We keep getting asked at star parties for a telescope that a family or a school can carry out, point by hand and leave pointing. I want us to make one: a reflecting telescope on a low mount that stands on the ground and turns and tilts with a push, no motors. Figure on 50 a year. It should cost us no more than about €700 in materials and labour.

The main mirror is settled: 203 mm across, 30 mm thick, 2.35 kg, focal length 1,422 mm give or take 1.5%. It takes standard 1.25 in eyepieces. We supply a 90 g one, but people will fit others up to 350 g. It has to aim anywhere from the horizon to straight up and turn all the way round. A push of 10 N at the open end should be enough to move it, and it must stay put when you let go, heavy eyepiece included. A 10 N sideways shove up there mustn't tip it over at any aim. It lives in a shed and works on damp, dewy nights. It has to come apart without tools into two loads of at most 20 kg each, nothing longer than 1.65 m, so it fits in an estate car. Owners should be able to line up the mirrors and take the main one out for cleaning with ordinary hand tools.

We're a small wood and light metal shop: saws, lathes, a mill, a CNC router, drill presses, a welding bay and a spray booth. Sheet-metal cutting and bending, plating, anodising, casting, moulding and 3D printing are all available from firms nearby.

The designer's answer:

## What friction has to do

With no motors or locks, friction holds the aim, so it needs a floor and a ceiling.

- **Floor.** The eyepiece sits 777 mm from the tilt axis. One 260 g heavier than ours pulls 0.26 × 9.81 × 0.777 = 1.98 N m. With a little leftover imbalance, tilting friction must exceed 2.1 N m.
- **Ceiling.** The mouth is 947 mm from the axis, so 10 N there gives 9.5 N m.
- **Tipping.** Upright, the mouth stands 1.62 m high. A 10 N shove makes 16 N m.

## Choosing the layout

| Question | Chosen | Alternative, and why it loses |
|---|---|---|
| Tube | stock paper tube, 254 bore, 5 wall, 4.19 kg | a square tube of 6 mm plywood weighs about 6.3 kg; rolled aluminium needs a seam and costs more; a take-apart frame solves nothing, as the whole tube fits the car |
| Tilting | 152.4 mm discs resting in Vs | an M10 axle gives 125 N × 0.2 × 0.005 m = 0.125 N m, far under 2.1, and needs tools to part |
| Turning | three plastic pads, 135 mm from the pivot | a ball-bearing turntable rolls too freely to hold an aim |
| Holding the tube | wedge in a square box | screws through the box fix the balance for good |
| Focusing | one screw thread | a rack and pinion has more parts and needs a lock |

The main structure is 18 mm plywood. At 50 a year a router cuts it from sheet without tooling, and it takes glue and screws. Welded steel would need separate bearing faces and more finishing.

## Tilting: discs, Vs and a tail that must clear

The tube, optics, handle and box weigh about 12.7 kg, or 125 N. Each V face stands 40° from vertical, so the pads together carry 125 / sin 40° = 194 N. With friction of about 0.2 between varnished plywood and polyethylene, the torque is 194 × 0.2 × 0.0762 = 3.0 N m. Discs of 100 mm would give 1.9 N m and drop a heavy eyepiece.

The axis is 526 mm from the tail, near the balance point; the handle's 0.24 kg at the mouth accounts for 28 mm of that. The tail's lower corner swings at 542 mm radius, so the axis stands 578 mm over the rocker floor. That clears the pivot bolt's head by about 26 mm. The owner can use nearly all of this by sliding the tube back 25 mm for a heavier eyepiece.

The rocker's front board is also the stop. Its top edge meets the tube at 15° below the horizon, its inner face at 93°. At 15° the handle still hangs 47 mm over level ground; a little past 18° it would strike. The back stays open for the tail.

## Turning without tipping

The rocker carries a 302 mm PVC disc that slides on three PTFE pads. About 24.4 kg rests on them, or 239 N. The outer edge of the pad triangle is 80 mm from the pivot, and the centre of mass of all they carry is some 9 mm off it, which leaves 239 × 0.071 = 17 N m against 16. Pads at 60 mm radius would tip.

As that margin is thin, a pivot bolt stands by. It clamps a brass bush to the ground board, and the bush leaves 1 mm between its top washer and the rocker floor. The rocker is centred but not squeezed, even if damp thickens its 36 mm floor by 2% (0.7 mm). On a slope a shove uses the pads' margin up; at 10° the bolt then pulls about 210 N to keep the rocker down, which is little for M10.

Three feet stand firm on uneven ground. The pivot lies 70 mm ahead of the ground board's middle, toward the two front feet. This puts the nearest line between foot centres 148 mm away; a central pivot would have 113 mm.

Grass is seldom level, and this could fall on a child. The whole telescope weighs 283 N, with its centre of mass 0.41 m up and 8 mm off the pivot, which can turn toward the nearest line and leave 140 mm. On a 10° slope that gives 283 × (0.140 × cos 10° − 0.41 × sin 10°) = 19 N m against 16. Under a ground board the size of the rocker's floor the feet would be 89 mm off, which leaves 2 N m. The board is a triangle with blunt corners that just covers its feet, so the wider stance costs only 0.5 kg. Someone who hangs on the raised mouth can still pull it over: on level ground about 24 N does it. That hazard stays open: before release, either the feet must move further out, or the buyer must agree to a warning label and an adult standing by.

The pads resist turning with 239 N × 0.135 m × 0.08 = 2.6 N m. The lever at the mouth shrinks as the tube rises, and above about 74° a 10 N push there is too weak. So a plywood handle sits round the mouth, its arm on the tube's underside reaching 400 mm from the tube's axis: 10 N × 0.4 m = 4 N m, against 2.6, or 3.2 if the pads' friction is 0.1 instead of 0.08. Its ring is glued to a band of paper left bare of paint, and spreads the push round the whole tube.

## Gripping a paper tube in a square box

The 264 mm tube has 2.7 mm of room in the 266.7 mm opening. A knob under the box lifts a cork-faced beech wedge, which pushes the tube into the opposite corner. Cork spreads the load and takes up swelling. Eased, the knob lets the tube slide and roll with its optics in. Every screw through the paper wall has a 12 mm washer.

The wedge's bevel runs at 45° between two equal flats of 24.3 mm, so the cork lies flat on the wood and meets the tube squarely.

## Holding glass without pinching it

The main mirror lies free on three acetal caps, pressed on M10 bolts at 70 mm radius. Each bolt moves 2.5 mm each way. Domed PTFE pads on four blocks surround the rim, and clips stand 6 mm off the face. The tailgate carries the bolts. Four M4 screws release it and the mirror follows. The 25 mm gaps along its sides let air reach the glass.

## Bringing the focus outside

Focus lies 189 mm from the tube's axis, 57 mm outside the wall. There the flat mirror meets a cone of 203 × 189 / 1,422 = 27 mm, so a 38 mm flat leaves room for the field. It sits on a three-vane spider, tipped by three screws and locked by a fourth.

A focal length 1.5% out moves the focus 21 mm. The M39 × 3 drawtube therefore travels 25 mm each way, and a nylon-tipped screw takes up the thread's play.

## Making 50 a year

| Pieces | Material | Process, and what it asks |
|---|---|---|
| Panels, discs, tailgate, handle | plywood | routed, edge holes in a drill jig, varnished; one thickness, rounded V root, handle's ring cut to suit the tube |
| Feet, mirror blocks | plywood | sawn and drilled; square cuts |
| Holder saddle | plywood | routed, curved back by ball mill; painted |
| Clamp wedge | beech | sawn to section, drilled |
| Base pads; cradle pads | PTFE; HDPE | cut from rod or strip; screwed, heads below the sliding face |
| Rim pads; bolt caps | PTFE; acetal | turned; pressed in or on |
| Turntable disc | PVC | routed; flat with one hole |
| Pivot bush | brass C360 | turned |
| Eyepiece holder, drawtube | aluminium 6061-T6 | turned, threaded, anodised |
| Spider hub, diagonal holder | aluminium 6061-T6 | sawn bar, drilled, tapped, anodised |
| Vanes, clips | steel DC01, 1.5 mm | laser-cut, bent, painted; one bend radius |
| Pads on clips, wedge and flat | cork; foam | cut from sheet |

We buy the tube, mirrors, eyepiece, knob, tee nuts, cross dowels, shim and fasteners.

## Putting it together

1. Glue the ground boards; fit feet and pads.
2. Build the rocker, set it on the pads, then fit bush and bolt.
3. Glue and dowel the box; add the discs.
4. Slide in tube and wedge; fit the knob; glue on the handle.
5. Fit the eyepiece holder, spider, mirror blocks, main mirror and tailgate.
6. Lower the tube into the Vs, add drawtube and eyepiece, balance, then align.

## Check against the brief

| Target | Verdict |
|---|---|
| Mirror and its focal length | met: 25 mm of focus each way, for 21 needed if every tube were drilled alike |
| 1.25 in eyepieces | met: 31.85 mm bore for a 31.75 mm barrel; the tube is drilled to suit its mirror, which leaves the focus travel for eyepieces that focus elsewhere |
| Horizon to upright, full turn | met: −15° to 93°, no stop in turning |
| 10 N moves it, tilting | to be tested: about 3 N balanced, 5 N lifting a 350 g eyepiece |
| 10 N moves it, turning | met: 2.6 N m takes 2.7 N at the horizon; upright, 10 N on the handle gives 4 N m |
| Stays put with 350 g | to be tested: needs friction of at least 0.15 |
| 10 N shove doesn't tip it | met, up to a 10° slope: 19 N m at the feet, against 16; the pads alone have 17 N m on level ground, and on a slope the pivot bolt holds the rocker down |
| Two loads, 20 kg, no tools | met: about 12.7 and 16.1 kg of 28.8 |
| 1.65 m | met: 1.48 m with bolt heads |
| Damp and dew | to be tested; panels are varnished, paper painted, nothing sealed; the tube's cut ends and screw holes must be, ahead of the test |
| Hand tools for the mirrors | met: hex keys of 2, 2.5 and 4 mm and a 16 mm spanner do it all |
| €700 | not costed: prices of bought parts and our shop hours must be added up before release; served by the stock paper tube, sheet plywood, plain sliding pads and stock fasteners |

Two more weak spots remain to be dealt with. The main mirror follows a backed-out bolt only by its own weight, so the owner should align with the tube raised about 15° or more; the instructions must say so. With focus fully in, the drawtube's end stands about 16 mm into the incoming light; what that costs the image has yet to be worked out, and if it shows, the holder must stand further out.

design.py (build123d, millimetres) builds the pieces and their assembly, and ends with product, the parts list, where each made piece names the folder of its shop programs. Part 1 of 2:

FILE: design.py
"""Dobsonian telescope for an 8 in mirror: paperboard tube in a plywood box, on a plywood rocker and ground board."""
from math import asin, atan2, degrees, hypot, radians, sin, sqrt, tan

from build123d import *

INCH = 25.4
PLY = 18  # plywood sold as 3/4 in

# Fastenings
CLEAR, SINK, PILOT = 4.5, 8, 2.8  # holes for 4 mm wood screws
FACE_SCREW, EDGE_SCREW, SIDE_SCREW, BLOCK_SCREW = 30, 50, 60, 19  # lengths
TAILGATE_SCREW, HOLDER_SCREW, CLIP_SCREW, TEE_NUT_SCREW = 35, 20, 13, 16  # lengths
PIVOT_BOLT, HUB_SCREW, VANE_SCREW, PUSH_SCREW, PULL_SCREW, THUMB_L, DRAG_L = 90, 8, 14, 25, 30, 10, 5  # lengths
WALL_WASHER_D, WALL_WASHER_T = 12, 1  # ISO 7093, M4: spreads a screw's pull on the paperboard
DOWEL_D, DOWEL_L, DOWEL_HOLE, DOWEL_IN_FACE = 6, 30, 6.1, 12
DOWEL_FACE_DEPTH, DOWEL_EDGE_DEPTH = DOWEL_IN_FACE + 0.5, DOWEL_L - DOWEL_IN_FACE + 1.5
PAD_SCREW_D, PAD_SCREW, PAD_SUNK, PAD_CLEAR, PAD_PILOT = 2.5, 16, 0.6, 2.8, 1.8  # heads lie under the bearing faces
PAD_SINK = 2 * (PAD_SCREW_D + PAD_SUNK)

# Ground board and pivot
GROUND_W, GROUND_D = 22.5 * INCH, 19.75 * INCH  # holds a 10 N shove on a 10 degree slope
GROUND_AHEAD = 2.75 * INCH  # pivot, ahead of the ground board's middle
BOARD_W, BOARD_D = 15.75 * INCH, 14.5 * INCH  # rocker
PIVOT_AHEAD = INCH  # of the rocker boards' centres
FOOT = 2 * INCH
FEET = [(-(GROUND_W - FOOT) / 2, (GROUND_D - FOOT) / 2), ((GROUND_W - FOOT) / 2, (GROUND_D - FOOT) / 2), (0, -(GROUND_D - FOOT) / 2)]
GROUND_EDGE = [(GROUND_W / 2, GROUND_D / 2), (-GROUND_W / 2, GROUND_D / 2), (-GROUND_W / 2, GROUND_D / 2 - FOOT),
               (-FOOT / 2, -GROUND_D / 2), (FOOT / 2, -GROUND_D / 2), (GROUND_W / 2, GROUND_D / 2 - FOOT)]  # just covers the feet
FOOT_SCREWS = [(-12, 0), (12, 0)]
BASE_PAD_D, BASE_PAD_T, BASE_PAD_R = 25, 6, 135
BASE_PADS = [tuple(p.position)[:2] for p in PolarLocations(BASE_PAD_R, 3, -90)]  # toward the feet
RECORD_D, RECORD_T = 302, 2  # vinyl disc the size of a 12 in record
BOLT_HOLE, NUT_RECESS_D, NUT_RECESS = 10.5, 34, 12
WASHER_T = 2.5  # ISO 7093, M10
BUSH_D, BUSH_HOLE, END_PLAY = 16, 16.5, 1  # the bolt clamps the bush; its washer keeps the rocker from tipping and lets the plywood swell
SHIM_T = 1  # under the bush, picked to leave the end play whatever the plywood measures
GROUND_TOP = 3 * PLY
ROCKER_Z = GROUND_TOP + BASE_PAD_T + RECORD_T
FLOOR_Z = ROCKER_Z + 2 * PLY
BUSH_L = FLOOR_Z + END_PLAY - GROUND_TOP - WASHER_T - SHIM_T

# Tube box and side bearings
OPENING = BOX_L = 10.5 * INCH
BOX = OPENING + 2 * PLY
BOX_DOWELS = (-100, 0, 100)  # along each corner
BEARING_D = 6 * INCH
BEARING_SCREWS = [tuple(p.position)[:2] for p in PolarLocations(50, 3)]

# Rocker
SIDE_H = FRONT_H = 17 * INCH  # the front board stops the tube before its handle meets the ground
SIDE_PLAY = 2  # between box and cradle
SIDE_X = BOX / 2 + SIDE_PLAY + 1.5 * PLY  # middle of a side board
FRONT_Y = BOARD_D / 2 - PIVOT_AHEAD  # inner face of the front board
AXIS_H = 578  # tilt axis over the rocker floor: the tail still clears it with the tube set back 25
AXIS_Z = FLOOR_Z + AXIS_H
CRADLE_W, CRADLE_H, CRADLE_DROP = 10.5 * INCH, 12 * INCH, 14  # its top lies just under the axis
V_HALF = 40  # degrees
V_ROOT = 6  # radius
CRADLE_PAD_L, CRADLE_PAD_W, CRADLE_PAD_T = 28, 16, 3  # polyethylene: its friction holds the aim with a heavy eyepiece
CRADLE_PAD_SCREWS = [(-7.5, 0), (7.5, 0)]
V_DEPTH = (BEARING_D / 2 + CRADLE_PAD_T) / sin(radians(V_HALF))  # under the axis
CRADLE_SCREWS = [(x, y) for x in (-100, 100) for y in (-180, -285)]  # from the axis
SIDE_SCREWS = (-140, 0, 140)  # along a side
FRONT_SCREWS_UP, FRONT_SCREWS_ACROSS = (50, 175, 300), (-120, 0, 120)
BOTTOM_HOLES = [(x, y) for x in (-SIDE_X, SIDE_X) for y in SIDE_SCREWS]
FRONT_HOLES = [(x, 2 * PLY + z) for x in (-SIDE_X, SIDE_X) for z in FRONT_SCREWS_UP] + [(x, 1.5 * PLY) for x in FRONT_SCREWS_ACROSS]

# Tube: z runs from tail to mouth, angles from the eyepiece side downward
TUBE_BORE, TUBE_WALL, TUBE_L = 10 * INCH, 5, 58 * INCH  # stock 10 in spiral-wound paper tube
BORE_R = TUBE_BORE / 2
TUBE_R = BORE_R + TUBE_WALL
TAIL = 526  # from the tail to the tilt axis: the tube balances with its eyepiece in
AIM = 18  # degrees over the horizon
SIDES, LIDS, CORNERS = (0, 180), (90, 270), (45, 135, 225, 315)
HANDLE_REACH, HANDLE_W, HANDLE_ROUND = 400, 30, 10  # its arm, from the tube's axis
HANDLE_RIM, HANDLE_PLAY = 14, 0.05  # its ring, glued round the mouth

# Tube clamp: a knob under the box lifts a wedge in the lower left corner, which presses the tube into the opposite one
TUBE_SHIFT = OPENING / 2 - TUBE_R  # up and to the right
WEDGE, WEDGE_L, WEDGE_LIFT = 50, 160, 6  # its section, length and height over the bottom
WEDGE_PAD_W, WEDGE_PAD_T, WEDGE_SQUEEZE = 28, 2, 0.3  # cork on its bevel
WEDGE_LAND = OPENING + 2 * TUBE_SHIFT - sqrt(2) * (TUBE_R + WEDGE_PAD_T - WEDGE_SQUEEZE) - WEDGE_LIFT - WEDGE  # beside the bevel
KNOB_X, KNOB_STUD, KNOB_PITCH = 30, 40, 1.5  # from the left side; star knob M10
KNOB_SOCKET, KNOB_SOCKET_DEPTH = 10.5, 11  # the knob seats after 5 more, before it can crush the tube

# Tailgate and main mirror
TAILGATE, TAILGATE_R = 8 * INCH, BORE_R - 0.2
GATE_Z = 6  # set in, so that its screws keep clear of the tube's end
GATE_TOP = GATE_Z + PLY
CROSS_D, CROSS_L, CROSS_HOLE, CROSS_IN = 10, 12, 10.2, 20  # an M4 cross dowel so far inside each corner
CROSS_DEPTH, CORNER_HOLE, CORNER_DEPTH = (PLY + CROSS_L) / 2, 5, 35
CROSS_DOWELS = [tuple(p.position)[:2] for p in PolarLocations(TAILGATE_R - CROSS_IN, 4, CORNERS[0])]
ADJUSTER_R, ADJUSTER_L, ADJUSTER_PITCH = 70, 35, 1.5
ADJUSTER_TRAVEL = 2.5  # each way: the head lands on the tailgate before the mirror meets a clip
ADJUSTERS = [tuple(p.position)[:2] for p in PolarLocations(ADJUSTER_R, 3, -90)]
TEE_NUT_HOLE, TEE_NUT_T, TEE_NUT_DEPTH, TEE_NUT_SINK = 12.5, 2, 11, 7.6
TEE_SCREW_PROUD = (SINK - TEE_NUT_SINK) / 2
TEE_NUT_SCREWS = [tuple(p.position)[:2] for p in PolarLocations(13, 3)]
TEE_NUT_PILOTS = [(x + u, y + v) for x, y in ADJUSTERS for u, v in TEE_NUT_SCREWS]
CAP_D, CAP_L, CAP_BORE, CAP_DEPTH, CAP_EDGE = 16, 13, 9.7, 10, 1.5  # pressed on a bolt's tip; the glass lies free on three of them
MIRROR_D, MIRROR_T, FOCAL = 203, 30, 56 * INCH  # f/7
CAP_Z = GATE_Z + ADJUSTER_L - ADJUSTER_TRAVEL - CAP_DEPTH
MIRROR_Z = CAP_Z + CAP_L
SAG = (MIRROR_D / 2) ** 2 / (4 * FOCAL)
BLOCK_H, BLOCK_L = 22, 4 * INCH
BLOCK_R = sqrt(BORE_R**2 - (PLY / 2) ** 2)  # its two outer edges lie on the wall
BLOCK_SCREWS, PAN_HEAD = (15, 87), 8  # from the tailgate, and across their heads
RIM_D, RIM_L, RIM_DOME, RIM_HOLE, RIM_DEPTH = 10, 10, 7.5, 9.9, 7.8  # domed pad in each block; it leaves 1 round the mirror
RIM_Z = MIRROR_Z + (MIRROR_T - SAG / 2) / 2  # level with the mirror's centre of mass, so that it tips freely
DOME_XY = (BLOCK_R - BLOCK_H - RIM_L + RIM_DEPTH + RIM_DOME) / sqrt(2)
MIRROR_DROP = DOME_XY - sqrt((MIRROR_D / 2 + RIM_DOME) ** 2 - DOME_XY**2)  # it lies on the two lower pads
SHEET, BEND_R = 1.5, 1.5  # steel of clips and vanes
CLIP_W, CLIP_L, CLIP_REACH, CLIP_HOLES, CLIP_HOLE, CLIP_PILOT = 16, 30, 12, (10, 23), 3.9, 2.5
CORK_W, CORK_L, CORK_T, CLIP_GAP = 14, 7, 1, 6  # the gap clears the mirror at any setting of the three bolts
CLIP_Z = MIRROR_Z + MIRROR_T + CLIP_GAP + CORK_T

# Helical focuser: heights are from the tube's axis
HOLDER_D, HOLDER_TOP = 48, 150
HOLDER_HOLE = HOLDER_D + 0.5
FLANGE_D, FLANGE_T, HOLDER_SCREWS = 74, 6, [(-31, 0), (31, 0)]  # inside the tube
SADDLE_W, SADDLE_T = 60, 8  # between the flange and the curved wall
HOLDER_BASE = BORE_R - SADDLE_T - FLANGE_T
HOLDER_L = HOLDER_TOP - HOLDER_BASE
DRAW_D, DRAW_PITCH, DRAW_L = 39, 3, 65  # thread M39 x 3, run in damping grease
DRAW_PLAY = 0.2  # off the drawtube's thread (class 6e): room for the anodising and the grease
RELIEF_D, RELIEF_L = 35, 6
COLLAR_D, COLLAR_L = 44, 14  # knurled grip
BARREL_BORE, BARREL_LEAD = 31.85, 1  # for the 1.25 in eyepiece barrel
IN_FOCUS = 25  # travel to each side of focus: enough for a mirror 1.5% short or long
DRAG_Z = HOLDER_L - 9  # a nylon-tipped screw takes up the thread's play
EDGE = 0.5  # chamfer on turned ends

# Spider and flat mirror
FLAT_Z = round(MIRROR_Z + MIRROR_T - SAG + FOCAL - (HOLDER_TOP + COLLAR_L + IN_FOCUS))
FLAT_D, FLAT_RISE = 38, 11  # short axis, and thickness along the tube
FLAT_PAD_D, FLAT_PAD_T, FLAT_PAD_R = 12, 2, 10  # three pads of adhesive foam let glass and metal move apart
STALK_D, STALK_L, STALK_THREAD, STALK_GAP = 36, 26, 12, 4  # diagonal holder
HUB_AF, HUB_L, HUB_HOLE, HUB_THREAD, PUSH_R = 32, 16, 6, 8.5, 11
VANES, PUSHERS = (30, 150, 270), (90, 210, 330)  # angles of the vanes and of the set screws that tip the flat
VANE_FOOT = 18
VANE_R = sqrt(BORE_R**2 - (VANE_FOOT / 2) ** 2)
VANE_L = VANE_R - HUB_AF / 2
STALK_Z = FLAT_Z + FLAT_RISE + sqrt(2) * FLAT_PAD_T
HUB_Z = STALK_Z + STALK_L + STALK_GAP
VANE_Z = HUB_Z + HUB_L / 2

ON = (Align.CENTER, Align.CENTER, Align.MIN)
UNDER = (Align.CENTER, Align.CENTER, Align.MAX)


def outward(angle, r, z=0):
    """A place at radius r whose z points away from the axis; its x points to the tail."""
    return Rot(0, 0, angle) * Pos(r, 0, z) * Rot(0, 90, 0)


def inward(angle, r, z=0):
    """A place at radius r whose z points at the axis; its x points to the mouth."""
    return Rot(0, 0, angle) * Pos(r, 0, z) * Rot(0, -90, 0)


def facing(at, normal):
    return Plane(at, z_dir=normal).location


def pilot_depth(screw, through):
    return screw - through + 0.5


# Ground board. Boards lie with their worked face up, at z = PLY.
def make_foot():
    with BuildPart() as foot:
        Box(FOOT, FOOT, PLY, align=ON)
        with Locations((0, 0, PLY)), Locations(*FOOT_SCREWS):
            CounterSinkHole(CLEAR / 2, SINK / 2, counter_sink_angle=90)
    return foot.part


def make_lower_ground_board():
    with BuildPart() as board:
        with BuildSketch():
            Polygon(*GROUND_EDGE, align=None)
        extrude(amount=PLY)
        with Locations((0, GROUND_AHEAD, PLY)):
            CounterBoreHole(BOLT_HOLE / 2, NUT_RECESS_D / 2, NUT_RECESS)
        with Locations((0, 0, PLY)), Locations(*FEET), Locations(*FOOT_SCREWS):
            Hole(PILOT / 2, pilot_depth(FACE_SCREW, PLY))
    return board.part


def make_upper_ground_board():
    with BuildPart() as board:
        with BuildSketch():
            Polygon(*GROUND_EDGE, align=None)
        extrude(amount=PLY)
        with Locations((0, GROUND_AHEAD, PLY)):
            Hole(BOLT_HOLE / 2)
            with Locations(*BASE_PADS):
                Hole(PAD_PILOT / 2, pilot_depth(PAD_SCREW + PAD_SUNK, BASE_PAD_T))
    return board.part


def make_base_pad():
    with BuildPart() as pad:
        Cylinder(BASE_PAD_D / 2, BASE_PAD_T, align=ON)
        with Locations((0, 0, BASE_PAD_T)):
            CounterSinkHole(PAD_CLEAR / 2, PAD_SINK / 2, counter_sink_angle=90)
    return pad.part


def make_pivot_bush():
    with BuildPart() as bush:
        Cylinder(BUSH_D / 2, BUSH_L, align=ON)
        chamfer(bush.edges().filter_by(GeomType.CIRCLE), EDGE)
        Hole(BOLT_HOLE / 2)
    return bush.part


# Rocker
def make_record():
    with BuildPart() as record:
        Cylinder(RECORD_D / 2, RECORD_T, align=ON)
        Hole(BUSH_HOLE / 2)
    return record.part


def make_lower_bottom_board():
    with BuildPart() as board:
        Box(BOARD_W, BOARD_D, PLY, align=ON)
        with Locations((0, PIVOT_AHEAD)):
            Hole(BUSH_HOLE / 2)
        with Locations((0, 0, PLY)), Locations(*BOTTOM_HOLES):
            CounterSinkHole(CLEAR / 2, SINK / 2, counter_sink_angle=90)
    return board.part


BOTTOM_PILOTS = [facing((x, BOARD_D / 2, PLY / 2), (0, 1, 0)) for x in FRONT_SCREWS_ACROSS]


def make_upper_bottom_board():
    with BuildPart() as board:
        Box(BOARD_W, BOARD_D, PLY, align=ON)
        with Locations((0, PIVOT_AHEAD)):
            Hole(BUSH_HOLE / 2)
        with Locations(*BOTTOM_HOLES):
            Hole(CLEAR / 2)
        with Locations(*BOTTOM_PILOTS):
            Hole(PILOT / 2, pilot_depth(EDGE_SCREW, PLY))
    return board.part


def side_pilots(front):
    """Pilot holes of a rocker side: in its inner face, its front edge and its lower edge. front: +1 or -1 along x."""
    return ([(front * PIVOT_AHEAD + x, AXIS_H + y) for x, y in CRADLE_SCREWS],
            [facing((front * BOARD_D / 2, y, PLY / 2), (front, 0, 0)) for y in FRONT_SCREWS_UP],
            [facing((x, 0, PLY / 2), (0, -1, 0)) for x in SIDE_SCREWS])


def rocker_side(front):
    in_face, in_front, in_foot = side_pilots(front)
    with BuildPart() as side:
        Box(BOARD_D, SIDE_H, PLY, align=(Align.CENTER, Align.MIN, Align.MIN))
        with Locations((0, 0, PLY)), Locations(*in_face):
            Hole(PILOT / 2, pilot_depth(FACE_SCREW, PLY))
        with Locations(*in_front):
            Hole(PILOT / 2, pilot_depth(EDGE_SCREW, PLY))
        with Locations(*in_foot):
            Hole(PILOT / 2, pilot_depth(SIDE_SCREW, 2 * PLY))
    return side.part


def make_left_side():
    return rocker_side(1)


def make_right_side():
    return rocker_side(-1)


def make_front_board():
    with BuildPart() as board:
        Box(BOARD_W, FRONT_H, PLY, align=(Align.CENTER, Align.MIN, Align.MIN))
        with Locations((0, 0, PLY)), Locations(*FRONT_HOLES):
            CounterSinkHole(CLEAR / 2, SINK / 2, counter_sink_angle=90)
    return board.part


PAD_SEATS = [Rot(0, 0, s * (90 - V_HALF)) * Pos(0, -BEARING_D / 2 - CRADLE_PAD_T, PLY / 2) * Rot(-90, 0, 0) for s in (-1, 1)]
PAD_PILOTS = [seat * Pos(x, y) for seat in PAD_SEATS for x, y in CRADLE_PAD_SCREWS]


def make_cradle_board():
    """The origin lies on the tilt axis."""
    spread = V_DEPTH * tan(radians(V_HALF))
    with BuildPart() as cradle:
        with BuildSketch() as outline:
            with Locations((0, -CRADLE_DROP)):
                Rectangle(CRADLE_W, CRADLE_H, align=(Align.CENTER, Align.MAX))
            Polygon((0, -V_DEPTH), (spread, 0), (-spread, 0), align=None, mode=Mode.SUBTRACT)
            fillet(outline.vertices().sort_by_distance((0, -V_DEPTH, 0))[0], V_ROOT)
        extrude(amount=PLY)
        with Locations((0, 0, PLY)), Locations(*CRADLE_SCREWS):
            CounterSinkHole(CLEAR / 2, SINK / 2, counter_sink_angle=90)
        with Locations(*PAD_PILOTS):
            Hole(PAD_PILOT / 2, pilot_depth(PAD_SCREW + PAD_SUNK, CRADLE_PAD_T))
    return cradle.part


def make_cradle_pad():
    with BuildPart() as pad:
        Box(CRADLE_PAD_L, CRADLE_PAD_W, CRADLE_PAD_T, align=ON)
        with Locations((0, 0, CRADLE_PAD_T)), Locations(*CRADLE_PAD_SCREWS):
            CounterSinkHole(PAD_CLEAR / 2, PAD_SINK / 2, counter_sink_angle=90)
    return pad.part


# Tube box
LID_DOWELS = [facing((x, s * OPENING / 2, PLY / 2), (0, s, 0)) for s in (-1, 1) for x in BOX_DOWELS]
SIDE_DOWELS = [(x, s * (BOX - PLY) / 2) for s in (-1, 1) for x in BOX_DOWELS]
CLAMP_NUT_AT = (0, OPENING / 2 - KNOB_X)
CLAMP_NUT = Pos(*CLAMP_NUT_AT, PLY) * Rot(0, 0, -90)  # its screws keep clear of the corner dowel
CLAMP_NUT_PILOTS = [tuple((CLAMP_NUT * Pos(x, y)).position)[:2] for x, y in TEE_NUT_SCREWS]
WEDGE_SECTION = [(0, 0), (WEDGE, 0), (WEDGE, WEDGE_LAND), (WEDGE_LAND, WEDGE), (0, WEDGE)]
WEDGE_SOCKET = facing((KNOB_X, 0, 0), (0, -1, 0))


def make_box_board():
    """Top of the box."""
    with BuildPart() as board:
        Box(BOX_L, OPENING, PLY, align=ON)
        with Locations(*LID_DOWELS):
            Hole(DOWEL_HOLE / 2, DOWEL_EDGE_DEPTH)
    return board.part


def make_box_bottom():
    with BuildPart() as board:
        add(make_box_board())
        with Locations(CLAMP_NUT_AT):
            Hole(TEE_NUT_HOLE / 2)
        with Locations((0, 0, PLY)), Locations(*CLAMP_NUT_PILOTS):
            Hole(PILOT / 2, pilot_depth(TEE_NUT_SCREW, TEE_NUT_T))
    return board.part


def make_clamp_wedge():
    with BuildPart() as wedge:
        with BuildSketch():
            Polygon(*WEDGE_SECTION, align=None)
        extrude(amount=WEDGE_L / 2, both=True)
        with Locations(WEDGE_SOCKET):
            Hole(KNOB_SOCKET / 2, KNOB_SOCKET_DEPTH)
    return wedge.part


def make_wedge_pad():
    """At its free thickness: the clamp squeezes it."""
    with BuildPart() as pad:
        Box(WEDGE_L, WEDGE_PAD_W, WEDGE_PAD_T, align=ON)
    return pad.part


def make_box_side():
    with BuildPart() as side:
        Box(BOX_L, BOX, PLY, align=ON)
        Hole(DOWEL_HOLE / 2)  # centres the side bearing
        with Locations((0, 0, PLY)):
            with Locations(*SIDE_DOWELS):
                Hole(DOWEL_HOLE / 2, DOWEL_FACE_DEPTH)
            with Locations(*BEARING_SCREWS):
                CounterSinkHole(CLEAR / 2, SINK / 2, counter_sink_angle=90)
    return side.part


def make_side_bearing():
    with BuildPart() as disc:
        Cylinder(BEARING_D / 2, PLY, align=ON)
        with Locations((0, 0, PLY)):
            Hole(DOWEL_HOLE / 2, DOWEL_FACE_DEPTH)
            with Locations(*BEARING_SCREWS):
                Hole(PILOT / 2, pilot_depth(FACE_SCREW, PLY))
    return disc.part


# Tube and mirror cell
TAILGATE_HOLES = [outward(a, TUBE_R, GATE_Z + PLY / 2) for a in CORNERS]
BLOCK_HOLES = [outward(a, TUBE_R, GATE_TOP + z) for a in CORNERS for z in BLOCK_SCREWS]
VANE_HOLES = [outward(a, TUBE_R, VANE_Z) for a in VANES]
EYE_HOLE = outward(0, TUBE_R, FLAT_Z)
HOLDER_HOLES = [EYE_HOLE * Pos(x, y) for x, y in HOLDER_SCREWS]


def make_tube():
    """Bought cut to length; painted, and drilled on assembly to suit the focal length of its mirror."""
    with BuildPart() as tube:
        with BuildSketch():
            Circle(TUBE_R)
            Circle(BORE_R, mode=Mode.SUBTRACT)
        extrude(amount=TUBE_L)
        with Locations(*TAILGATE_HOLES, *BLOCK_HOLES, *VANE_HOLES, *HOLDER_HOLES):
            Hole(CLEAR / 2, 2 * TUBE_WALL)
        with Locations(EYE_HOLE):
            Hole(HOLDER_HOLE / 2, 2 * TUBE_WALL)
    return tube.part

def make_handle():
    """A ring round the mouth; its arm, on the tube's underside, turns the telescope when it points up."""
    with BuildPart() as handle:
        with BuildSketch() as outline:
            Circle(TUBE_R + HANDLE_RIM)
            Rectangle(HANDLE_W, HANDLE_REACH, align=(Align.CENTER, Align.MIN))
            fillet(outline.vertices().sort_by(Axis.Y)[-4:], HANDLE_ROUND)
            Circle(TUBE_R + HANDLE_PLAY, mode=Mode.SUBTRACT)
        extrude(amount=PLY)
    return handle.part


CORNER_HOLES = [outward(a, TAILGATE_R, PLY / 2) for a in CORNERS]


def make_tailgate():
    with BuildPart() as gate:
        with BuildSketch():
            Rectangle(TAILGATE, TAILGATE)
            Circle(TAILGATE_R, mode=Mode.INTERSECT)
        extrude(amount=PLY)
        with Locations(*ADJUSTERS):
            Hole(TEE_NUT_HOLE / 2)
        with Locations((0, 0, PLY)), Locations(*TEE_NUT_PILOTS):
            Hole(PILOT / 2, pilot_depth(TEE_NUT_SCREW, TEE_NUT_T))
        with Locations((0, 0, PLY)), Locations(*CROSS_DOWELS):
            Hole(CROSS_HOLE / 2, CROSS_DEPTH)
        with Locations(*CORNER_HOLES):
            Hole(CORNER_HOLE / 2, CORNER_DEPTH)
    return gate.part


def make_bolt_cap():
    with BuildPart() as cap:
        Cylinder(CAP_D / 2, CAP_L, align=ON)
        chamfer(cap.edges().group_by(Axis.Z)[-1], CAP_EDGE)
        Cylinder(CAP_BORE / 2, CAP_DEPTH, align=ON, mode=Mode.SUBTRACT)
    return cap.part


BLOCK_PILOTS = [facing((x, 0, 0), (0, 0, -1)) for x in BLOCK_SCREWS]
BLOCK_PILOT_DEPTH = pilot_depth(BLOCK_SCREW, TUBE_WALL + WALL_WASHER_T)
CLIP_PILOTS = [Pos(CLIP_Z - GATE_TOP + x, 0, BLOCK_H) for x in CLIP_HOLES]
RIM_SEAT = Pos(RIM_Z - GATE_TOP, 0, BLOCK_H)


def make_mirror_block():
    with BuildPart() as block:
        Box(BLOCK_L, PLY, BLOCK_H, align=(Align.MIN, Align.CENTER, Align.MIN))
        with Locations(*BLOCK_PILOTS):
            Hole(PILOT / 2, BLOCK_PILOT_DEPTH)
        with Locations(*CLIP_PILOTS):
            Hole(CLIP_PILOT / 2, pilot_depth(CLIP_SCREW, SHEET))
        with Locations(RIM_SEAT):
            Hole(RIM_HOLE / 2, RIM_DEPTH)
    return block.part


DOME_H = RIM_DOME - sqrt(RIM_DOME**2 - (RIM_D / 2) ** 2)

def make_rim_pad():
    with BuildPart() as pad:
        with BuildSketch(Plane.XZ):
            with BuildLine():
                Polyline((0, RIM_L), (0, 0), (RIM_D / 2, 0), (RIM_D / 2, RIM_L - DOME_H))
                RadiusArc((0, RIM_L), (RIM_D / 2, RIM_L - DOME_H), RIM_DOME)
            make_face()
        revolve(axis=Axis.Z)
    return pad.part


def make_mirror_clip():
    with BuildPart() as clip:
        with BuildSketch(Plane.XZ) as section:
            Polygon((0, 0), (CLIP_L, 0), (CLIP_L, SHEET), (SHEET, SHEET), (SHEET, CLIP_REACH), (0, CLIP_REACH), align=None)
            fillet(section.vertices().sort_by_distance((0, 0, 0))[0], BEND_R + SHEET)
            fillet(section.vertices().sort_by_distance((SHEET, SHEET, 0))[0], BEND_R)
        extrude(amount=CLIP_W / 2, both=True)
        with Locations(*[(x, 0) for x in CLIP_HOLES]):
            Hole(CLIP_HOLE / 2)
    return clip.part


def make_cork_pad():
    with BuildPart() as pad:
        Box(CORK_L, CORK_W, CORK_T, align=ON)
    return pad.part


# Spider
def make_vane():
    """A channel: the web lies on z = 0, a foot stands at each end."""
    with BuildPart() as vane:
        with BuildSketch(Plane.XZ) as section:
            Rectangle(VANE_L, VANE_FOOT, align=(Align.CENTER, Align.MIN))
            with Locations((0, SHEET)):
                Rectangle(VANE_L - 2 * SHEET, VANE_FOOT, align=(Align.CENTER, Align.MIN), mode=Mode.SUBTRACT)
            outer, inner = section.vertices().group_by(Axis.Y)[:2]
            fillet(outer, BEND_R + SHEET)
            fillet(inner, BEND_R)
        extrude(amount=HUB_L / 2, both=True)
        with Locations(facing((0, 0, VANE_FOOT / 2), (1, 0, 0))):
            Hole(CLEAR / 2)
    return vane.part


HUB_TAPS = [outward(a, HUB_AF / 2, HUB_L / 2) for a in VANES]
PUSH_TAPS = [Rot(0, 0, a) * Pos(PUSH_R, 0, HUB_L) for a in PUSHERS]


def make_spider_hub():
    with BuildPart() as hub:
        with BuildSketch():
            RegularPolygon(HUB_AF / 2, 6, major_radius=False)
        extrude(amount=HUB_L)
        Hole(HUB_HOLE / 2)
        with Locations(*PUSH_TAPS):
            Hole(4 / 2)  # M4
        with Locations(*HUB_TAPS):
            Hole(4 / 2, HUB_THREAD)  # M4
            Hole(3.3 / 2, HUB_THREAD + 2)
    return hub.part


def make_diagonal_holder():
    """The origin is the middle of the face at 45 degrees."""
    with BuildPart() as holder:
        with Locations((0, 0, STALK_L)):
            Cylinder(STALK_D / 2, STALK_L + STALK_D, align=UNDER)
            Hole(5 / 2, STALK_THREAD)  # M5
            Hole(4.2 / 2, STALK_THREAD + 3)
        split(bisect_by=Plane((0, 0, 0), z_dir=(-1, 0, 1)))
    return holder.part


def make_flat_pad():
    with BuildPart() as pad:
        Cylinder(FLAT_PAD_D / 2, FLAT_PAD_T, align=ON)
    return pad.part


# Focuser
FLANGE_TAPS = [Pos(x, y, FLANGE_T) for x, y in HOLDER_SCREWS]
DRAG_TAP = outward(90, HOLDER_D / 2, DRAG_Z)
THUMB_TAP = outward(180, COLLAR_D / 2, COLLAR_L / 2)


def make_eyepiece_holder():
    with BuildPart() as holder:
        Cylinder(FLANGE_D / 2, FLANGE_T, align=ON)
        Cylinder(HOLDER_D / 2, HOLDER_L, align=ON)
        chamfer(holder.edges().group_by(Axis.Z)[-1], EDGE)
        Hole(DRAW_D / 2)  # M39 x 3
        with Locations(*FLANGE_TAPS):
            Hole(4 / 2)  # M4
        with Locations(DRAG_TAP):
            Hole(3 / 2, HOLDER_D / 4)  # M3
    return holder.part


def make_holder_saddle():
    """Its back has the curve of the tube's bore."""
    with BuildPart() as saddle:
        with BuildSketch():
            Circle(FLANGE_D / 2)
            Rectangle(FLANGE_D, SADDLE_W, mode=Mode.INTERSECT)
        extrude(amount=SADDLE_T)
        with Locations((0, 0, SADDLE_T - BORE_R)):
            Cylinder(BORE_R, 2 * FLANGE_D, rotation=(0, 90, 0), mode=Mode.INTERSECT)
        Hole(HOLDER_HOLE / 2)
        with Locations(*HOLDER_SCREWS):
            Hole(CLEAR / 2)
    return saddle.part


def make_drawtube():
    """The collar stands on z = 0."""
    with BuildPart() as tube:
        Cylinder(COLLAR_D / 2, COLLAR_L, align=ON)
        Cylinder(RELIEF_D / 2, RELIEF_L, align=UNDER)
        with Locations((0, 0, -RELIEF_L)):
            Cylinder(DRAW_D / 2, DRAW_L - RELIEF_L, align=UNDER)  # M39 x 3
        chamfer(tube.edges().group_by(Axis.Z)[0], (DRAW_D - RELIEF_D) / 2)
        chamfer(tube.edges().group_by(Axis.Z)[-1], EDGE)
        with Locations((0, 0, COLLAR_L)):
            CounterSinkHole(BARREL_BORE / 2, BARREL_BORE / 2 + BARREL_LEAD, counter_sink_angle=90)
        with Locations(THUMB_TAP):
            Hole(3 / 2, COLLAR_D / 4)  # M3
    return tube.part


# Bought optics
def make_main_mirror():
    with BuildPart() as mirror:
        with BuildSketch(Plane.XZ):
            with BuildLine():
                Polyline((0, MIRROR_T - SAG), (0, 0), (MIRROR_D / 2, 0), (MIRROR_D / 2, MIRROR_T))
                TangentArc((0, MIRROR_T - SAG), (MIRROR_D / 2, MIRROR_T), tangent=(1, 0))
            make_face()
        revolve(axis=Axis.Z)
    return mirror.part


def make_flat_mirror():
    with BuildPart() as flat:
        Cylinder(FLAT_D / 2, 2 * FLAT_D)
        split(bisect_by=Plane((0, 0, 0), z_dir=(-1, 0, 1)))
        split(bisect_by=Plane((0, 0, FLAT_RISE), z_dir=(1, 0, -1)))
    return flat.part


BARREL_D, BARREL_L, EYEPIECE_D, EYEPIECE_L = 31.7, 25, 38, 30


def make_eyepiece():
    with BuildPart() as eyepiece:
        Cylinder(EYEPIECE_D / 2, EYEPIECE_L, align=ON)
        fillet(eyepiece.edges().group_by(Axis.Z)[-1], 3)
        Cylinder(BARREL_D / 2, BARREL_L, align=UNDER)
        Cylinder(14, BARREL_L, align=UNDER, mode=Mode.SUBTRACT)
        with Locations((0, 0, EYEPIECE_L)):
            Hole(10, 3)  # down to the eye lens
    return eyepiece.part


# Bought fasteners
def screw_shank(d, length):
    with BuildPart() as shank:
        Cylinder(d / 2, length - 1.2 * d, align=UNDER)
        with Locations((0, 0, -length)):
            Cone(0.04 * d, d / 2, 1.2 * d, align=ON)
    return shank.part


def make_wood_screw(length, d=4):
    with BuildPart() as screw:
        add(screw_shank(d, length))
        Cone(d / 2, d, d / 2, align=UNDER)
        with PolarLocations(0, 2, angular_range=180):
            Box(d, 0.2 * d, 0.4 * d, align=UNDER, mode=Mode.SUBTRACT)
    return screw.part


def make_pan_screw(d, length, head_d, head_h):
    with BuildPart() as screw:
        Cylinder(head_d / 2, head_h, align=ON)
        fillet(screw.edges().group_by(Axis.Z)[-1], head_h / 2)
        add(screw_shank(d, length))
        with Locations((0, 0, head_h)), PolarLocations(0, 2, angular_range=180):
            Box(d, 0.9, 1.6, align=UNDER, mode=Mode.SUBTRACT)
    return screw.part


def make_socket_screw(d, length, head_d, head_h, key, rounding):
    with BuildPart() as screw:
        if head_h:
            Cylinder(head_d / 2, head_h, align=ON)
            fillet(screw.edges().group_by(Axis.Z)[-1], rounding)
        Cylinder(d / 2, length, align=UNDER)
        with BuildSketch(Plane.XY.offset(head_h)):
            RegularPolygon(key / 2, 6, major_radius=False)
        extrude(amount=-0.6 * key, mode=Mode.SUBTRACT)
    return screw.part


def make_hex_bolt(length):
    with BuildPart() as bolt:
        with BuildSketch():
            RegularPolygon(16 / 2, 6, major_radius=False)
        extrude(amount=6.4)
        Cone(16 / 2 + 6.4 / tan(radians(30)), 16 / 2 - 0.2, 6.4, align=ON, mode=Mode.INTERSECT)
        Cylinder(10 / 2, length, align=UNDER)
        chamfer(bolt.edges().group_by(Axis.Z)[0], 0.6)
    return bolt.part


def make_locknut(d, flats, hex_h, height):
    with BuildPart() as nut:
        with BuildSketch():
            RegularPolygon(flats / 2, 6, major_radius=False)
        extrude(amount=hex_h)
        Cylinder(0.47 * flats, height, align=ON)
        Hole(d / 2)
    return nut.part


def make_washer(bore, d, thickness):
    with BuildPart() as washer:
        Cylinder(d / 2, thickness, align=ON)
        Hole(bore / 2)
    return washer.part


def make_tee_nut():
    with BuildPart() as nut:
        Cylinder(38 / 2, TEE_NUT_T, align=ON)
        Cylinder(12 / 2, TEE_NUT_DEPTH, align=UNDER)
        Hole(10 / 2)
        with Locations((0, 0, TEE_NUT_T)), Locations(*TEE_NUT_SCREWS):
            CounterSinkHole(CLEAR / 2, TEE_NUT_SINK / 2, TEE_NUT_T, 90)
    return nut.part


def make_clamp_knob():
    with BuildPart() as knob:
        with BuildSketch(Plane.XY.offset(17)) as star:
            Circle(50 / 2)
            with PolarLocations(28, 7):
                Circle(7.5, mode=Mode.SUBTRACT)
            fillet(star.vertices(), 3)
        extrude(amount=17)
        fillet(knob.edges().group_by(Axis.Z)[-1], 2)
        Cylinder(18 / 2, 17, align=ON)
        Cylinder(10 / 2, KNOB_STUD, align=UNDER)
        chamfer(knob.edges().group_by(Axis.Z)[0], 0.9)
    return knob.part


CROSS_TAP = outward(0, CROSS_D / 2, -CROSS_L / 2)


def make_cross_dowel():
    """The slotted end lies on z = 0, and the thread runs along x."""
    with BuildPart() as dowel:
        Cylinder(CROSS_D / 2, CROSS_L, align=UNDER)
        chamfer(dowel.edges().filter_by(GeomType.CIRCLE), EDGE)
        with Locations(CROSS_TAP):
            Hole(4 / 2)  # M4
        Box(CROSS_D, 1.5, 1.5, align=UNDER, mode=Mode.SUBTRACT)
    return dowel.part


def make_drag_screw():
    """The nylon tip ends on z = 0."""
    with BuildPart() as screw:
        with Locations((0, 0, DRAG_L)):
            add(make_socket_screw(3, DRAG_L - 0.75, 3, 0, 1.5, 0))
        Cylinder(1.5 / 2, 1, align=ON)
    return screw.part


def make_dowel():
    with BuildPart() as dowel:
        Cylinder(DOWEL_D / 2, DOWEL_L)
        chamfer(dowel.edges().filter_by(GeomType.CIRCLE), 1)
    return dowel.part


def make_thumb_screw():
    with BuildPart() as screw:
        Cylinder(12 / 2, 2.5, align=ON)
        with PolarLocations(12 / 2, 34):
            Box(0.6, 0.6, 2.5, rotation=(0, 0, 45), align=ON, mode=Mode.SUBTRACT)
        Cylinder(3 / 2, THUMB_L, align=UNDER)
    return screw.part


if __name__ == "__main__":
    FLIP = Rot(0, 180, 0)
    ground = Pos(0, -GROUND_AHEAD, 0)
    base = Pos(0, -PIVOT_AHEAD, 0)
    feet = [ground * Pos(x, y, PLY) * FLIP for x, y in FEET]
    foot_screws = [foot * Pos(x, y, PLY) for foot in feet for x, y in FOOT_SCREWS]
    base_pads = [Pos(x, y, GROUND_TOP) for x, y in BASE_PADS]
    base_pad_screws = [pad * Pos(0, 0, BASE_PAD_T - PAD_SUNK) for pad in base_pads]
    nut_seat = Pos(0, 0, PLY + NUT_RECESS) * FLIP
    bush_top = Pos(0, 0, FLOOR_Z + END_PLAY)

    underside = base * Pos(0, 0, ROCKER_Z + PLY) * FLIP
    side_screws = [underside * Pos(x, y, PLY) for x, y in BOTTOM_HOLES]
    left, right = [Plane((-s * (SIDE_X + PLY / 2), -PIVOT_AHEAD, FLOOR_Z), (0, s, 0), (s, 0, 0)).location for s in (1, -1)]
    front = Plane((0, FRONT_Y, ROCKER_Z), (-1, 0, 0), (0, 1, 0)).location
    front_screws = [front * Pos(x, y, PLY) for x, y in FRONT_HOLES]
    cradles = [right * Pos(-PIVOT_AHEAD, AXIS_H, PLY), left * Pos(PIVOT_AHEAD, AXIS_H, PLY)]
    cradle_screws = [cradle * Pos(x, y, PLY) for cradle in cradles for x, y in CRADLE_SCREWS]
    cradle_pads = [cradle * seat for cradle in cradles for seat in PAD_SEATS]
    cradle_pad_screws = [pad * Pos(x, y, CRADLE_PAD_T - PAD_SUNK) for pad in cradle_pads for x, y in CRADLE_PAD_SCREWS]

    box = Pos(0, 0, AXIS_Z) * Rot(AIM - 90, 0, 0)
    box_sides = [box * inward(a, BOX / 2) for a in SIDES]
    box_bottom, box_top = [box * inward(a, BOX / 2) for a in LIDS]
    box_dowels = [side * Pos(x, y, PLY + DOWEL_L / 2 - DOWEL_IN_FACE) for side in box_sides for x, y in SIDE_DOWELS]
    bearings = [side * Pos(0, 0, -PLY) for side in box_sides]
    bearing_screws = [side * Pos(x, y, PLY) for side in box_sides for x, y in BEARING_SCREWS]

    clamp_nut = box_bottom * CLAMP_NUT
    clamp_nut_screws = [box_bottom * Pos(x, y, PLY + TEE_NUT_T + TEE_SCREW_PROUD) for x, y in CLAMP_NUT_PILOTS]
    wedge = box * Pos(-OPENING / 2, OPENING / 2 - WEDGE_LIFT) * Rot(180, 0, 0)
    wedge_pad = wedge * outward(45, (WEDGE + WEDGE_LAND) / sqrt(2))
    knob = wedge * WEDGE_SOCKET * Pos(0, 0, KNOB_STUD - KNOB_SOCKET_DEPTH)

    tube = box * Pos(TUBE_SHIFT, -TUBE_SHIFT, -TAIL)
    tailgate_washers, block_washers, vane_washers, holder_washers = [
        [tube * hole for hole in holes] for holes in (TAILGATE_HOLES, BLOCK_HOLES, VANE_HOLES, HOLDER_HOLES)]
    tailgate_screws, block_screws, vane_screws, holder_screws = [
        [place * Pos(0, 0, WALL_WASHER_T) for place in washers] for washers in (tailgate_washers, block_washers, vane_washers, holder_washers)]
    gate = tube * Pos(0, 0, GATE_Z)
    cross_dowels = [gate * Pos(x, y, CROSS_DEPTH) * Rot(0, 0, a) for a, (x, y) in zip(CORNERS, CROSS_DOWELS)]
    blocks = [tube * inward(a, BLOCK_R, GATE_TOP) for a in CORNERS]
    clips = [block * Pos(CLIP_Z - GATE_TOP, 0, BLOCK_H) for block in blocks]
    clip_screws = [clip * Pos(x, 0, SHEET) for clip in clips for x in CLIP_HOLES]
    cork_pads = [clip * Pos(0, 0, CLIP_REACH - CORK_L / 2) * Rot(0, -90, 0) for clip in clips]
    rim_pads = [block * RIM_SEAT * Pos(0, 0, -RIM_DEPTH) for block in blocks]
    tee_nuts = [gate * Pos(x, y, PLY) for x, y in ADJUSTERS]
    tee_nut_screws = [gate * Pos(x, y, PLY + TEE_NUT_T + TEE_SCREW_PROUD) for x, y in TEE_NUT_PILOTS]
    adjusters = [gate * Pos(x, y, -ADJUSTER_TRAVEL) * FLIP for x, y in ADJUSTERS]
    caps = [tube * Pos(x, y, CAP_Z) for x, y in ADJUSTERS]

    hub = tube * Pos(0, 0, HUB_Z)
    vanes = [tube * Rot(0, 0, a) * Pos(VANE_R - VANE_L / 2, VANE_FOOT / 2, VANE_Z) * Rot(90, 0, 0) for a in VANES]
    hub_screws = [hub * tap * Pos(0, 0, SHEET) for tap in HUB_TAPS]
    vane_nuts = [tube * inward(a, VANE_R - SHEET, VANE_Z) for a in VANES]
    push_screws = [hub * tap * Pos(0, 0, PUSH_SCREW - HUB_L - STALK_GAP) for tap in PUSH_TAPS]
    flat_back = tube * Pos(0, 0, FLAT_Z + FLAT_RISE) * Rot(0, -45, 0)
    flat_pads = [flat_back * place for place in PolarLocations(FLAT_PAD_R, 3)]
    holder = tube * outward(0, HOLDER_BASE, FLAT_Z)
    drag_screw = holder * DRAG_TAP * Pos(0, 0, (DRAW_D - HOLDER_D) / 2)
    drawtube = holder * Pos(0, 0, HOLDER_L + IN_FOCUS)
    thumb_screw = drawtube * THUMB_TAP * Pos(0, 0, (BARREL_D - COLLAR_D) / 2 + THUMB_L)

    foot, base_pad, cradle, cradle_pad = make_foot(), make_base_pad(), make_cradle_board(), make_cradle_pad()
    box_side, bearing, vane, flat_pad = make_box_side(), make_side_bearing(), make_vane(), make_flat_pad()
    block, clip, cork_pad, rim_pad, cap = make_mirror_block(), make_mirror_clip(), make_cork_pad(), make_rim_pad(), make_bolt_cap()
    face_screw, edge_screw, side_screw, tee_nut_screw = map(make_wood_screw, (FACE_SCREW, EDGE_SCREW, SIDE_SCREW, TEE_NUT_SCREW))
    block_screw, clip_screw = make_pan_screw(4.2, BLOCK_SCREW, PAN_HEAD, 3.5), make_pan_screw(3.5, CLIP_SCREW, 6.6, 2.9)
    vane_screw, tailgate_screw, holder_screw = [make_socket_screw(4, length, 7.6, 2.2, 2.5, 1.9) for length in (VANE_SCREW, TAILGATE_SCREW, HOLDER_SCREW)]
    hub_screw, push_screw = make_socket_screw(4, HUB_SCREW, 7, 4, 3, 0.4), make_socket_screw(4, PUSH_SCREW, 4, 0, 2, 0)
    vane_nut, cross_dowel = make_locknut(4, 7, 3.2, 5), make_cross_dowel()
    washer, wall_washer = make_washer(BOLT_HOLE, 30, WASHER_T), make_washer(4.3, WALL_WASHER_D, WALL_WASHER_T)
    dowel, tee_nut, adjuster = make_dowel(), make_tee_nut(), make_hex_bolt(ADJUSTER_L)
    pad_screw = make_wood_screw(PAD_SCREW, PAD_SCREW_D)

    assembly = Compound(children=[
        ground * Pos(0, 0, 2 * PLY) * FLIP * make_lower_ground_board(),  # Lower ground board-1
        ground * Pos(0, 0, 2 * PLY) * make_upper_ground_board(),  # Upper ground board-1
        *[place * foot for place in feet],  # Foot
        *[place * face_screw for place in foot_screws],  # Foot screw
        *[place * base_pad for place in base_pads],  # Base pad
        *[place * pad_screw for place in base_pad_screws],  # Base pad screw
        *[place * washer for place in (Pos(0, 0, GROUND_TOP), bush_top, nut_seat)],  # Pivot washer
        Pos(0, 0, GROUND_TOP + WASHER_T) * make_washer(10.1, BUSH_D, SHIM_T),  # Pivot shim-1
        Pos(0, 0, GROUND_TOP + WASHER_T + SHIM_T) * make_pivot_bush(),  # Pivot bush-1
        bush_top * Pos(0, 0, WASHER_T) * make_hex_bolt(PIVOT_BOLT),  # Pivot bolt-1
        nut_seat * Pos(0, 0, WASHER_T) * make_locknut(10, 16, 8.4, 11.4),  # Pivot nut-1
        Pos(0, 0, ROCKER_Z - RECORD_T) * make_record(),  # Record-1

        underside * make_lower_bottom_board(),  # Lower bottom board-1
        base * Pos(0, 0, ROCKER_Z + PLY) * make_upper_bottom_board(),  # Upper bottom board-1
        left * make_left_side(),  # Left side-1
        right * make_right_side(),  # Right side-1
        *[place * side_screw for place in side_screws],  # Side screw
        front * make_front_board(),  # Front board-1
        *[place * edge_screw for place in front_screws],  # Front screw
        *[place * cradle for place in cradles],  # Cradle board
        *[place * face_screw for place in cradle_screws],  # Cradle screw
        *[place * cradle_pad for place in cradle_pads],  # Cradle pad
        *[place * pad_screw for place in cradle_pad_screws],  # Cradle pad screw
        *[place * box_side for place in box_sides],  # Box side
        box_top * make_box_board(),  # Box board-1
        box_bottom * make_box_bottom(),  # Box bottom-1
        *[place * dowel for place in box_dowels],  # Box dowel
        *[place * bearing for place in bearings],  # Side bearing
        *[side * Pos(0, 0, DOWEL_L / 2 - DOWEL_IN_FACE) * dowel for side in box_sides],  # Bearing dowel
        *[place * face_screw for place in bearing_screws],  # Bearing screw
        clamp_nut * tee_nut,  # Clamp nut-1
        *[place * tee_nut_screw for place in clamp_nut_screws],  # Clamp nut screw
        wedge * make_clamp_wedge(),  # Clamp wedge-1
        wedge_pad * make_wedge_pad(),  # Wedge pad-1
        knob * make_clamp_knob(),  # Clamp knob-1
        tube * make_tube(),  # Tube-1
        tube * Pos(0, 0, TUBE_L - PLY) * make_handle(),  # Handle-1
        gate * make_tailgate(),  # Tailgate-1
        *[place * cross_dowel for place in cross_dowels],  # Cross dowel
        *[place * wall_washer for place in tailgate_washers],  # Tailgate washer
        *[place * tailgate_screw for place in tailgate_screws],  # Tailgate screw
        *[place * tee_nut for place in tee_nuts],  # Tee nut
        *[place * tee_nut_screw for place in tee_nut_screws],  # Tee nut screw
        *[place * adjuster for place in adjusters],  # Adjusting bolt
        *[place * cap for place in caps],  # Bolt cap
        *[place * block for place in blocks],  # Mirror block
        *[place * wall_washer for place in block_washers],  # Block washer
        *[place * block_screw for place in block_screws],  # Block screw
        *[place * clip for place in clips],  # Mirror clip
        *[place * clip_screw for place in clip_screws],  # Clip screw
        *[place * cork_pad for place in cork_pads],  # Cork pad
        *[place * rim_pad for place in rim_pads],  # Rim pad
        tube * Pos(0, MIRROR_DROP, MIRROR_Z) * make_main_mirror(),  # Main mirror-1
        hub * make_spider_hub(),  # Spider hub-1
        *[place * vane for place in vanes],  # Vane
        *[place * hub_screw for place in hub_screws],  # Hub screw
        *[place * wall_washer for place in vane_washers],  # Vane washer
        *[place * vane_screw for place in vane_screws],  # Vane screw
        *[place * vane_nut for place in vane_nuts],  # Vane nut
        *[place * push_screw for place in push_screws],  # Push screw
        hub * Pos(0, 0, HUB_L) * make_socket_screw(5, PULL_SCREW, 8.5, 5, 4, 0.5),  # Pull screw-1
        tube * Pos(0, 0, STALK_Z) * make_diagonal_holder(),  # Diagonal holder-1
        *[place * flat_pad for place in flat_pads],  # Flat pad
        tube * Pos(0, 0, FLAT_Z) * make_flat_mirror(),  # Flat mirror-1
        holder * make_eyepiece_holder(),  # Eyepiece holder-1
        holder * Pos(0, 0, FLANGE_T) * make_holder_saddle(),  # Holder saddle-1
        *[place * wall_washer for place in holder_washers],  # Holder washer
        *[place * holder_screw for place in holder_screws],  # Holder screw
        drag_screw * make_drag_screw(),  # Drag screw-1
        drawtube * make_drawtube(),  # Drawtube-1
        drawtube * Pos(0, 0, COLLAR_L) * make_eyepiece(),  # Eyepiece-1
        thumb_screw * make_thumb_screw(),  # Thumb screw-1
    ])

    def made(names, material, finish, **more):
        return {name: {"folder": name.lower().replace(" ", "_"), "material": material, "finish": finish, **more} for name in names}

    def thread(male, d, pitch, z0, z1):
        return [{"male": male, "d": d, "pitch": pitch, "from": [0, 0, z0], "to": [0, 0, z1]}]

    def tapped(places, d, pitch, depth):
        return [{"male": False, "d": d, "pitch": pitch, "from": place.position, "to": (place * Pos(0, 0, -depth)).position} for place in places]

    def copies(name, places):
        return [f"{name}-{k + 1}" for k in range(len(places))]

    def way(place, sign=1):
        return tuple(sign * place.z_axis.direction)

    def put(names, place, travel, sign=1):
        """One step: the copies come in along the z of a place."""
        return {"put": names, "from": way(place, sign), "travel": travel}

    def each(name, places, travel, sign=1):
        return [put([copy], place, travel, sign) for copy, place in zip(copies(name, places), places)]

    def inside(name, places, along):
        """The copies come in through an end of the tube, then out to its wall."""
        return [{"put": [copy], "path": [way(place, 30), way(tube, along)]} for copy, place in zip(copies(name, places), places)]

    UP = Pos(0, 0, 0)
    BOARDS = ("Lower ground board", "Upper ground board", "Foot", "Lower bottom board", "Upper bottom board", "Left side", "Right side",
              "Front board", "Cradle board", "Box side", "Box board", "Box bottom", "Side bearing", "Tailgate", "Handle")
    LID_NAMES = ["Box bottom-1", "Box board-1"]
    DOWEL = {"bought": "wood dowel 6 x 30, beech, plain", "material": "beech", "finish": "beech", "grams": 0.59}
    WALL_WASHER = {"bought": "large or penny washer ISO7093 M4, 12 x 1, zinc steel", "material": "mild steel", "finish": "zinc steel", "grams": 0.77}
    TEE_NUT = {"bought": "screw-on tee nut M10 x 13, flange 38, steel", "material": "mild steel", "finish": "zinc steel", "grams": 19.4,
               "threads": thread(False, 10, ADJUSTER_PITCH, -TEE_NUT_DEPTH, TEE_NUT_T)}

    # The front board stops the tube: with its top edge below the horizon, with its inner face past the zenith.
    reach, drop = FRONT_Y + PLY, AXIS_Z - ROCKER_Z - FRONT_H
    belly = TUBE_R - TUBE_SHIFT
    LOWEST = degrees(asin(belly / hypot(reach, drop)) - atan2(drop, reach)) - AIM
    HIGHEST = 90 + degrees(asin(FRONT_Y / hypot(TAIL, belly)) - atan2(belly, TAIL)) - AIM
    # The loosened tube slides until a fastening on its wall meets the box or the wedge.
    BACKMOST = TAIL + BOX_L / 2 - FLAT_Z + HOLDER_SCREWS[1][0] + WALL_WASHER_D / 2
    FOREMOST = TAIL - WEDGE_L / 2 - GATE_TOP - BLOCK_SCREWS[1] - PAN_HEAD / 2
    WEDGE_DOWN = TEE_NUT_T + TEE_SCREW_PROUD - WEDGE_LIFT
    ADJUSTER_TURN = 360 * ADJUSTER_TRAVEL / ADJUSTER_PITCH
    FOCUS_IN, FOCUS_OUT = -360 * IN_FOCUS / DRAW_PITCH, 360 * (DRAW_L - IN_FOCUS) / DRAW_PITCH

    product = {
        "name": "Plywood Dobsonian telescope, 8 in",
        "yearly": 50,
        "pieces": {
            **made(BOARDS, "plywood", "plywood"),
            **made(["Mirror block", "Holder saddle"], "plywood", "black paint"),
            **made(["Clamp wedge"], "beech", "beech"),
            **made(["Base pad", "Rim pad"], "PTFE", "white plastic"),
            **made(["Cradle pad"], "HDPE", "white plastic"),
            **made(["Bolt cap"], "acetal (POM)", "black plastic"),
            **made(["Record"], "PVC", "black plastic"),
            **made(["Pivot bush"], "brass C360", "brass"),
            **made(["Mirror clip", "Vane"], "steel DC01", "black paint"),
            **made(["Cork pad", "Wedge pad"], "cork", "cork"),
            **made(["Flat pad"], "foam", "black foam"),
            **made(["Spider hub", "Diagonal holder"], "aluminium 6061-T6", "black anodised aluminium"),
            **made(["Eyepiece holder"], "aluminium 6061-T6", "aluminium",
                   threads=thread(False, DRAW_D, DRAW_PITCH, 0, HOLDER_L) + tapped([DRAG_TAP], 3, 0.5, (HOLDER_D - DRAW_D) / 2)
                   + tapped(FLANGE_TAPS, 4, 0.7, FLANGE_T)),
            **made(["Drawtube"], "aluminium 6061-T6", "aluminium",
                   threads=thread(True, DRAW_D, DRAW_PITCH, -DRAW_L, -RELIEF_L) + tapped([THUMB_TAP], 3, 0.5, (COLLAR_D - BARREL_BORE) / 2)),
            "Tube": {"bought": "spiral-wound paper tube, 10 in bore, wall 5, 58 in long", "material": "card", "finish": "white paint",
                     "inside": "black paint", "grams": 4190},
            "Main mirror": {"bought": "parabolic telescope mirror 203 x 30, focal length 1422 within 1.5%, aluminised", "material": "glass",
                            "finish": "chrome", "grams": 2350},
            "Flat mirror": {"bought": "elliptical flat mirror, short axis 38, aluminised", "material": "glass", "finish": "chrome", "grams": 31},
            "Eyepiece": {"bought": "eyepiece 25 mm, 1.25 in barrel", "material": "aluminium", "finish": "aluminium", "grams": 90},
            **{name: {"bought": f"WOOD 4x{FACE_SCREW}"} for name in ("Foot screw", "Cradle screw", "Bearing screw")},
            "Front screw": {"bought": f"WOOD 4x{EDGE_SCREW}"},
            "Side screw": {"bought": f"WOOD 4x{SIDE_SCREW}"},
            "Block screw": {"bought": f"TAPPING 4.2x{BLOCK_SCREW}"},
            "Clip screw": {"bought": f"TAPPING 3.5x{CLIP_SCREW}"},
            **{name: {"bought": f"WOOD {PAD_SCREW_D}x{PAD_SCREW}"} for name in ("Base pad screw", "Cradle pad screw")},
            "Box dowel": DOWEL, "Bearing dowel": DOWEL,
            **{name: WALL_WASHER for name in ("Tailgate washer", "Block washer", "Vane washer", "Holder washer")},
            "Clamp knob": {"bought": "star knob 50, M10x40 stud, DIN 6336", "material": "zinc steel", "finish": "black plastic", "grams": 68.3,
                           "threads": thread(True, 10, KNOB_PITCH, 0, -KNOB_STUD)},
            "Cross dowel": {"bought": "cross dowel barrel nut M4, 10 x 12, slotted, steel", "material": "mild steel S235", "finish": "zinc steel",
                            "grams": 6.6, "threads": tapped([CROSS_TAP], 4, 0.7, CROSS_D)},
            "Pivot shim": {"bought": "shim ring 10 x 16 x 1, steel, DIN 988", "material": "steel strip, cold rolled", "finish": "steel", "grams": 0.96},
            "Pivot bolt": {"bought": f"ISO4017 M10x{PIVOT_BOLT}"},
            "Pivot nut": {"bought": "ISO7040 M10"},
            "Pivot washer": {"bought": "large or penny washer ISO7093 M10, 30 x 2.5, zinc steel", "material": "mild steel", "finish": "zinc steel", "grams": 12.17},
            "Adjusting bolt": {"bought": f"hexagon bolt M10 x {ADJUSTER_L}, ISO 4017, with nylon locking patch DIN 267-28", "material": "mild steel",
                               "finish": "zinc steel", "grams": 32, "threads": thread(True, 10, ADJUSTER_PITCH, 0, -ADJUSTER_L)},
            "Tee nut": TEE_NUT, "Clamp nut": TEE_NUT,
            **{name: {"bought": f"WOOD 4x{TEE_NUT_SCREW}"} for name in ("Tee nut screw", "Clamp nut screw")},
            "Hub screw": {"bought": f"ISO4762 M4x{HUB_SCREW}"},
            **{name: {"bought": f"ISO7380 M4x{length}", "finish": "zinc steel"}
               for name, length in (("Vane screw", VANE_SCREW), ("Tailgate screw", TAILGATE_SCREW), ("Holder screw", HOLDER_SCREW))},
            "Vane nut": {"bought": "ISO10511 M4"},
            "Push screw": {"bought": f"ISO4026 M4x{PUSH_SCREW}"},
            "Pull screw": {"bought": f"ISO4762 M5x{PULL_SCREW}"},
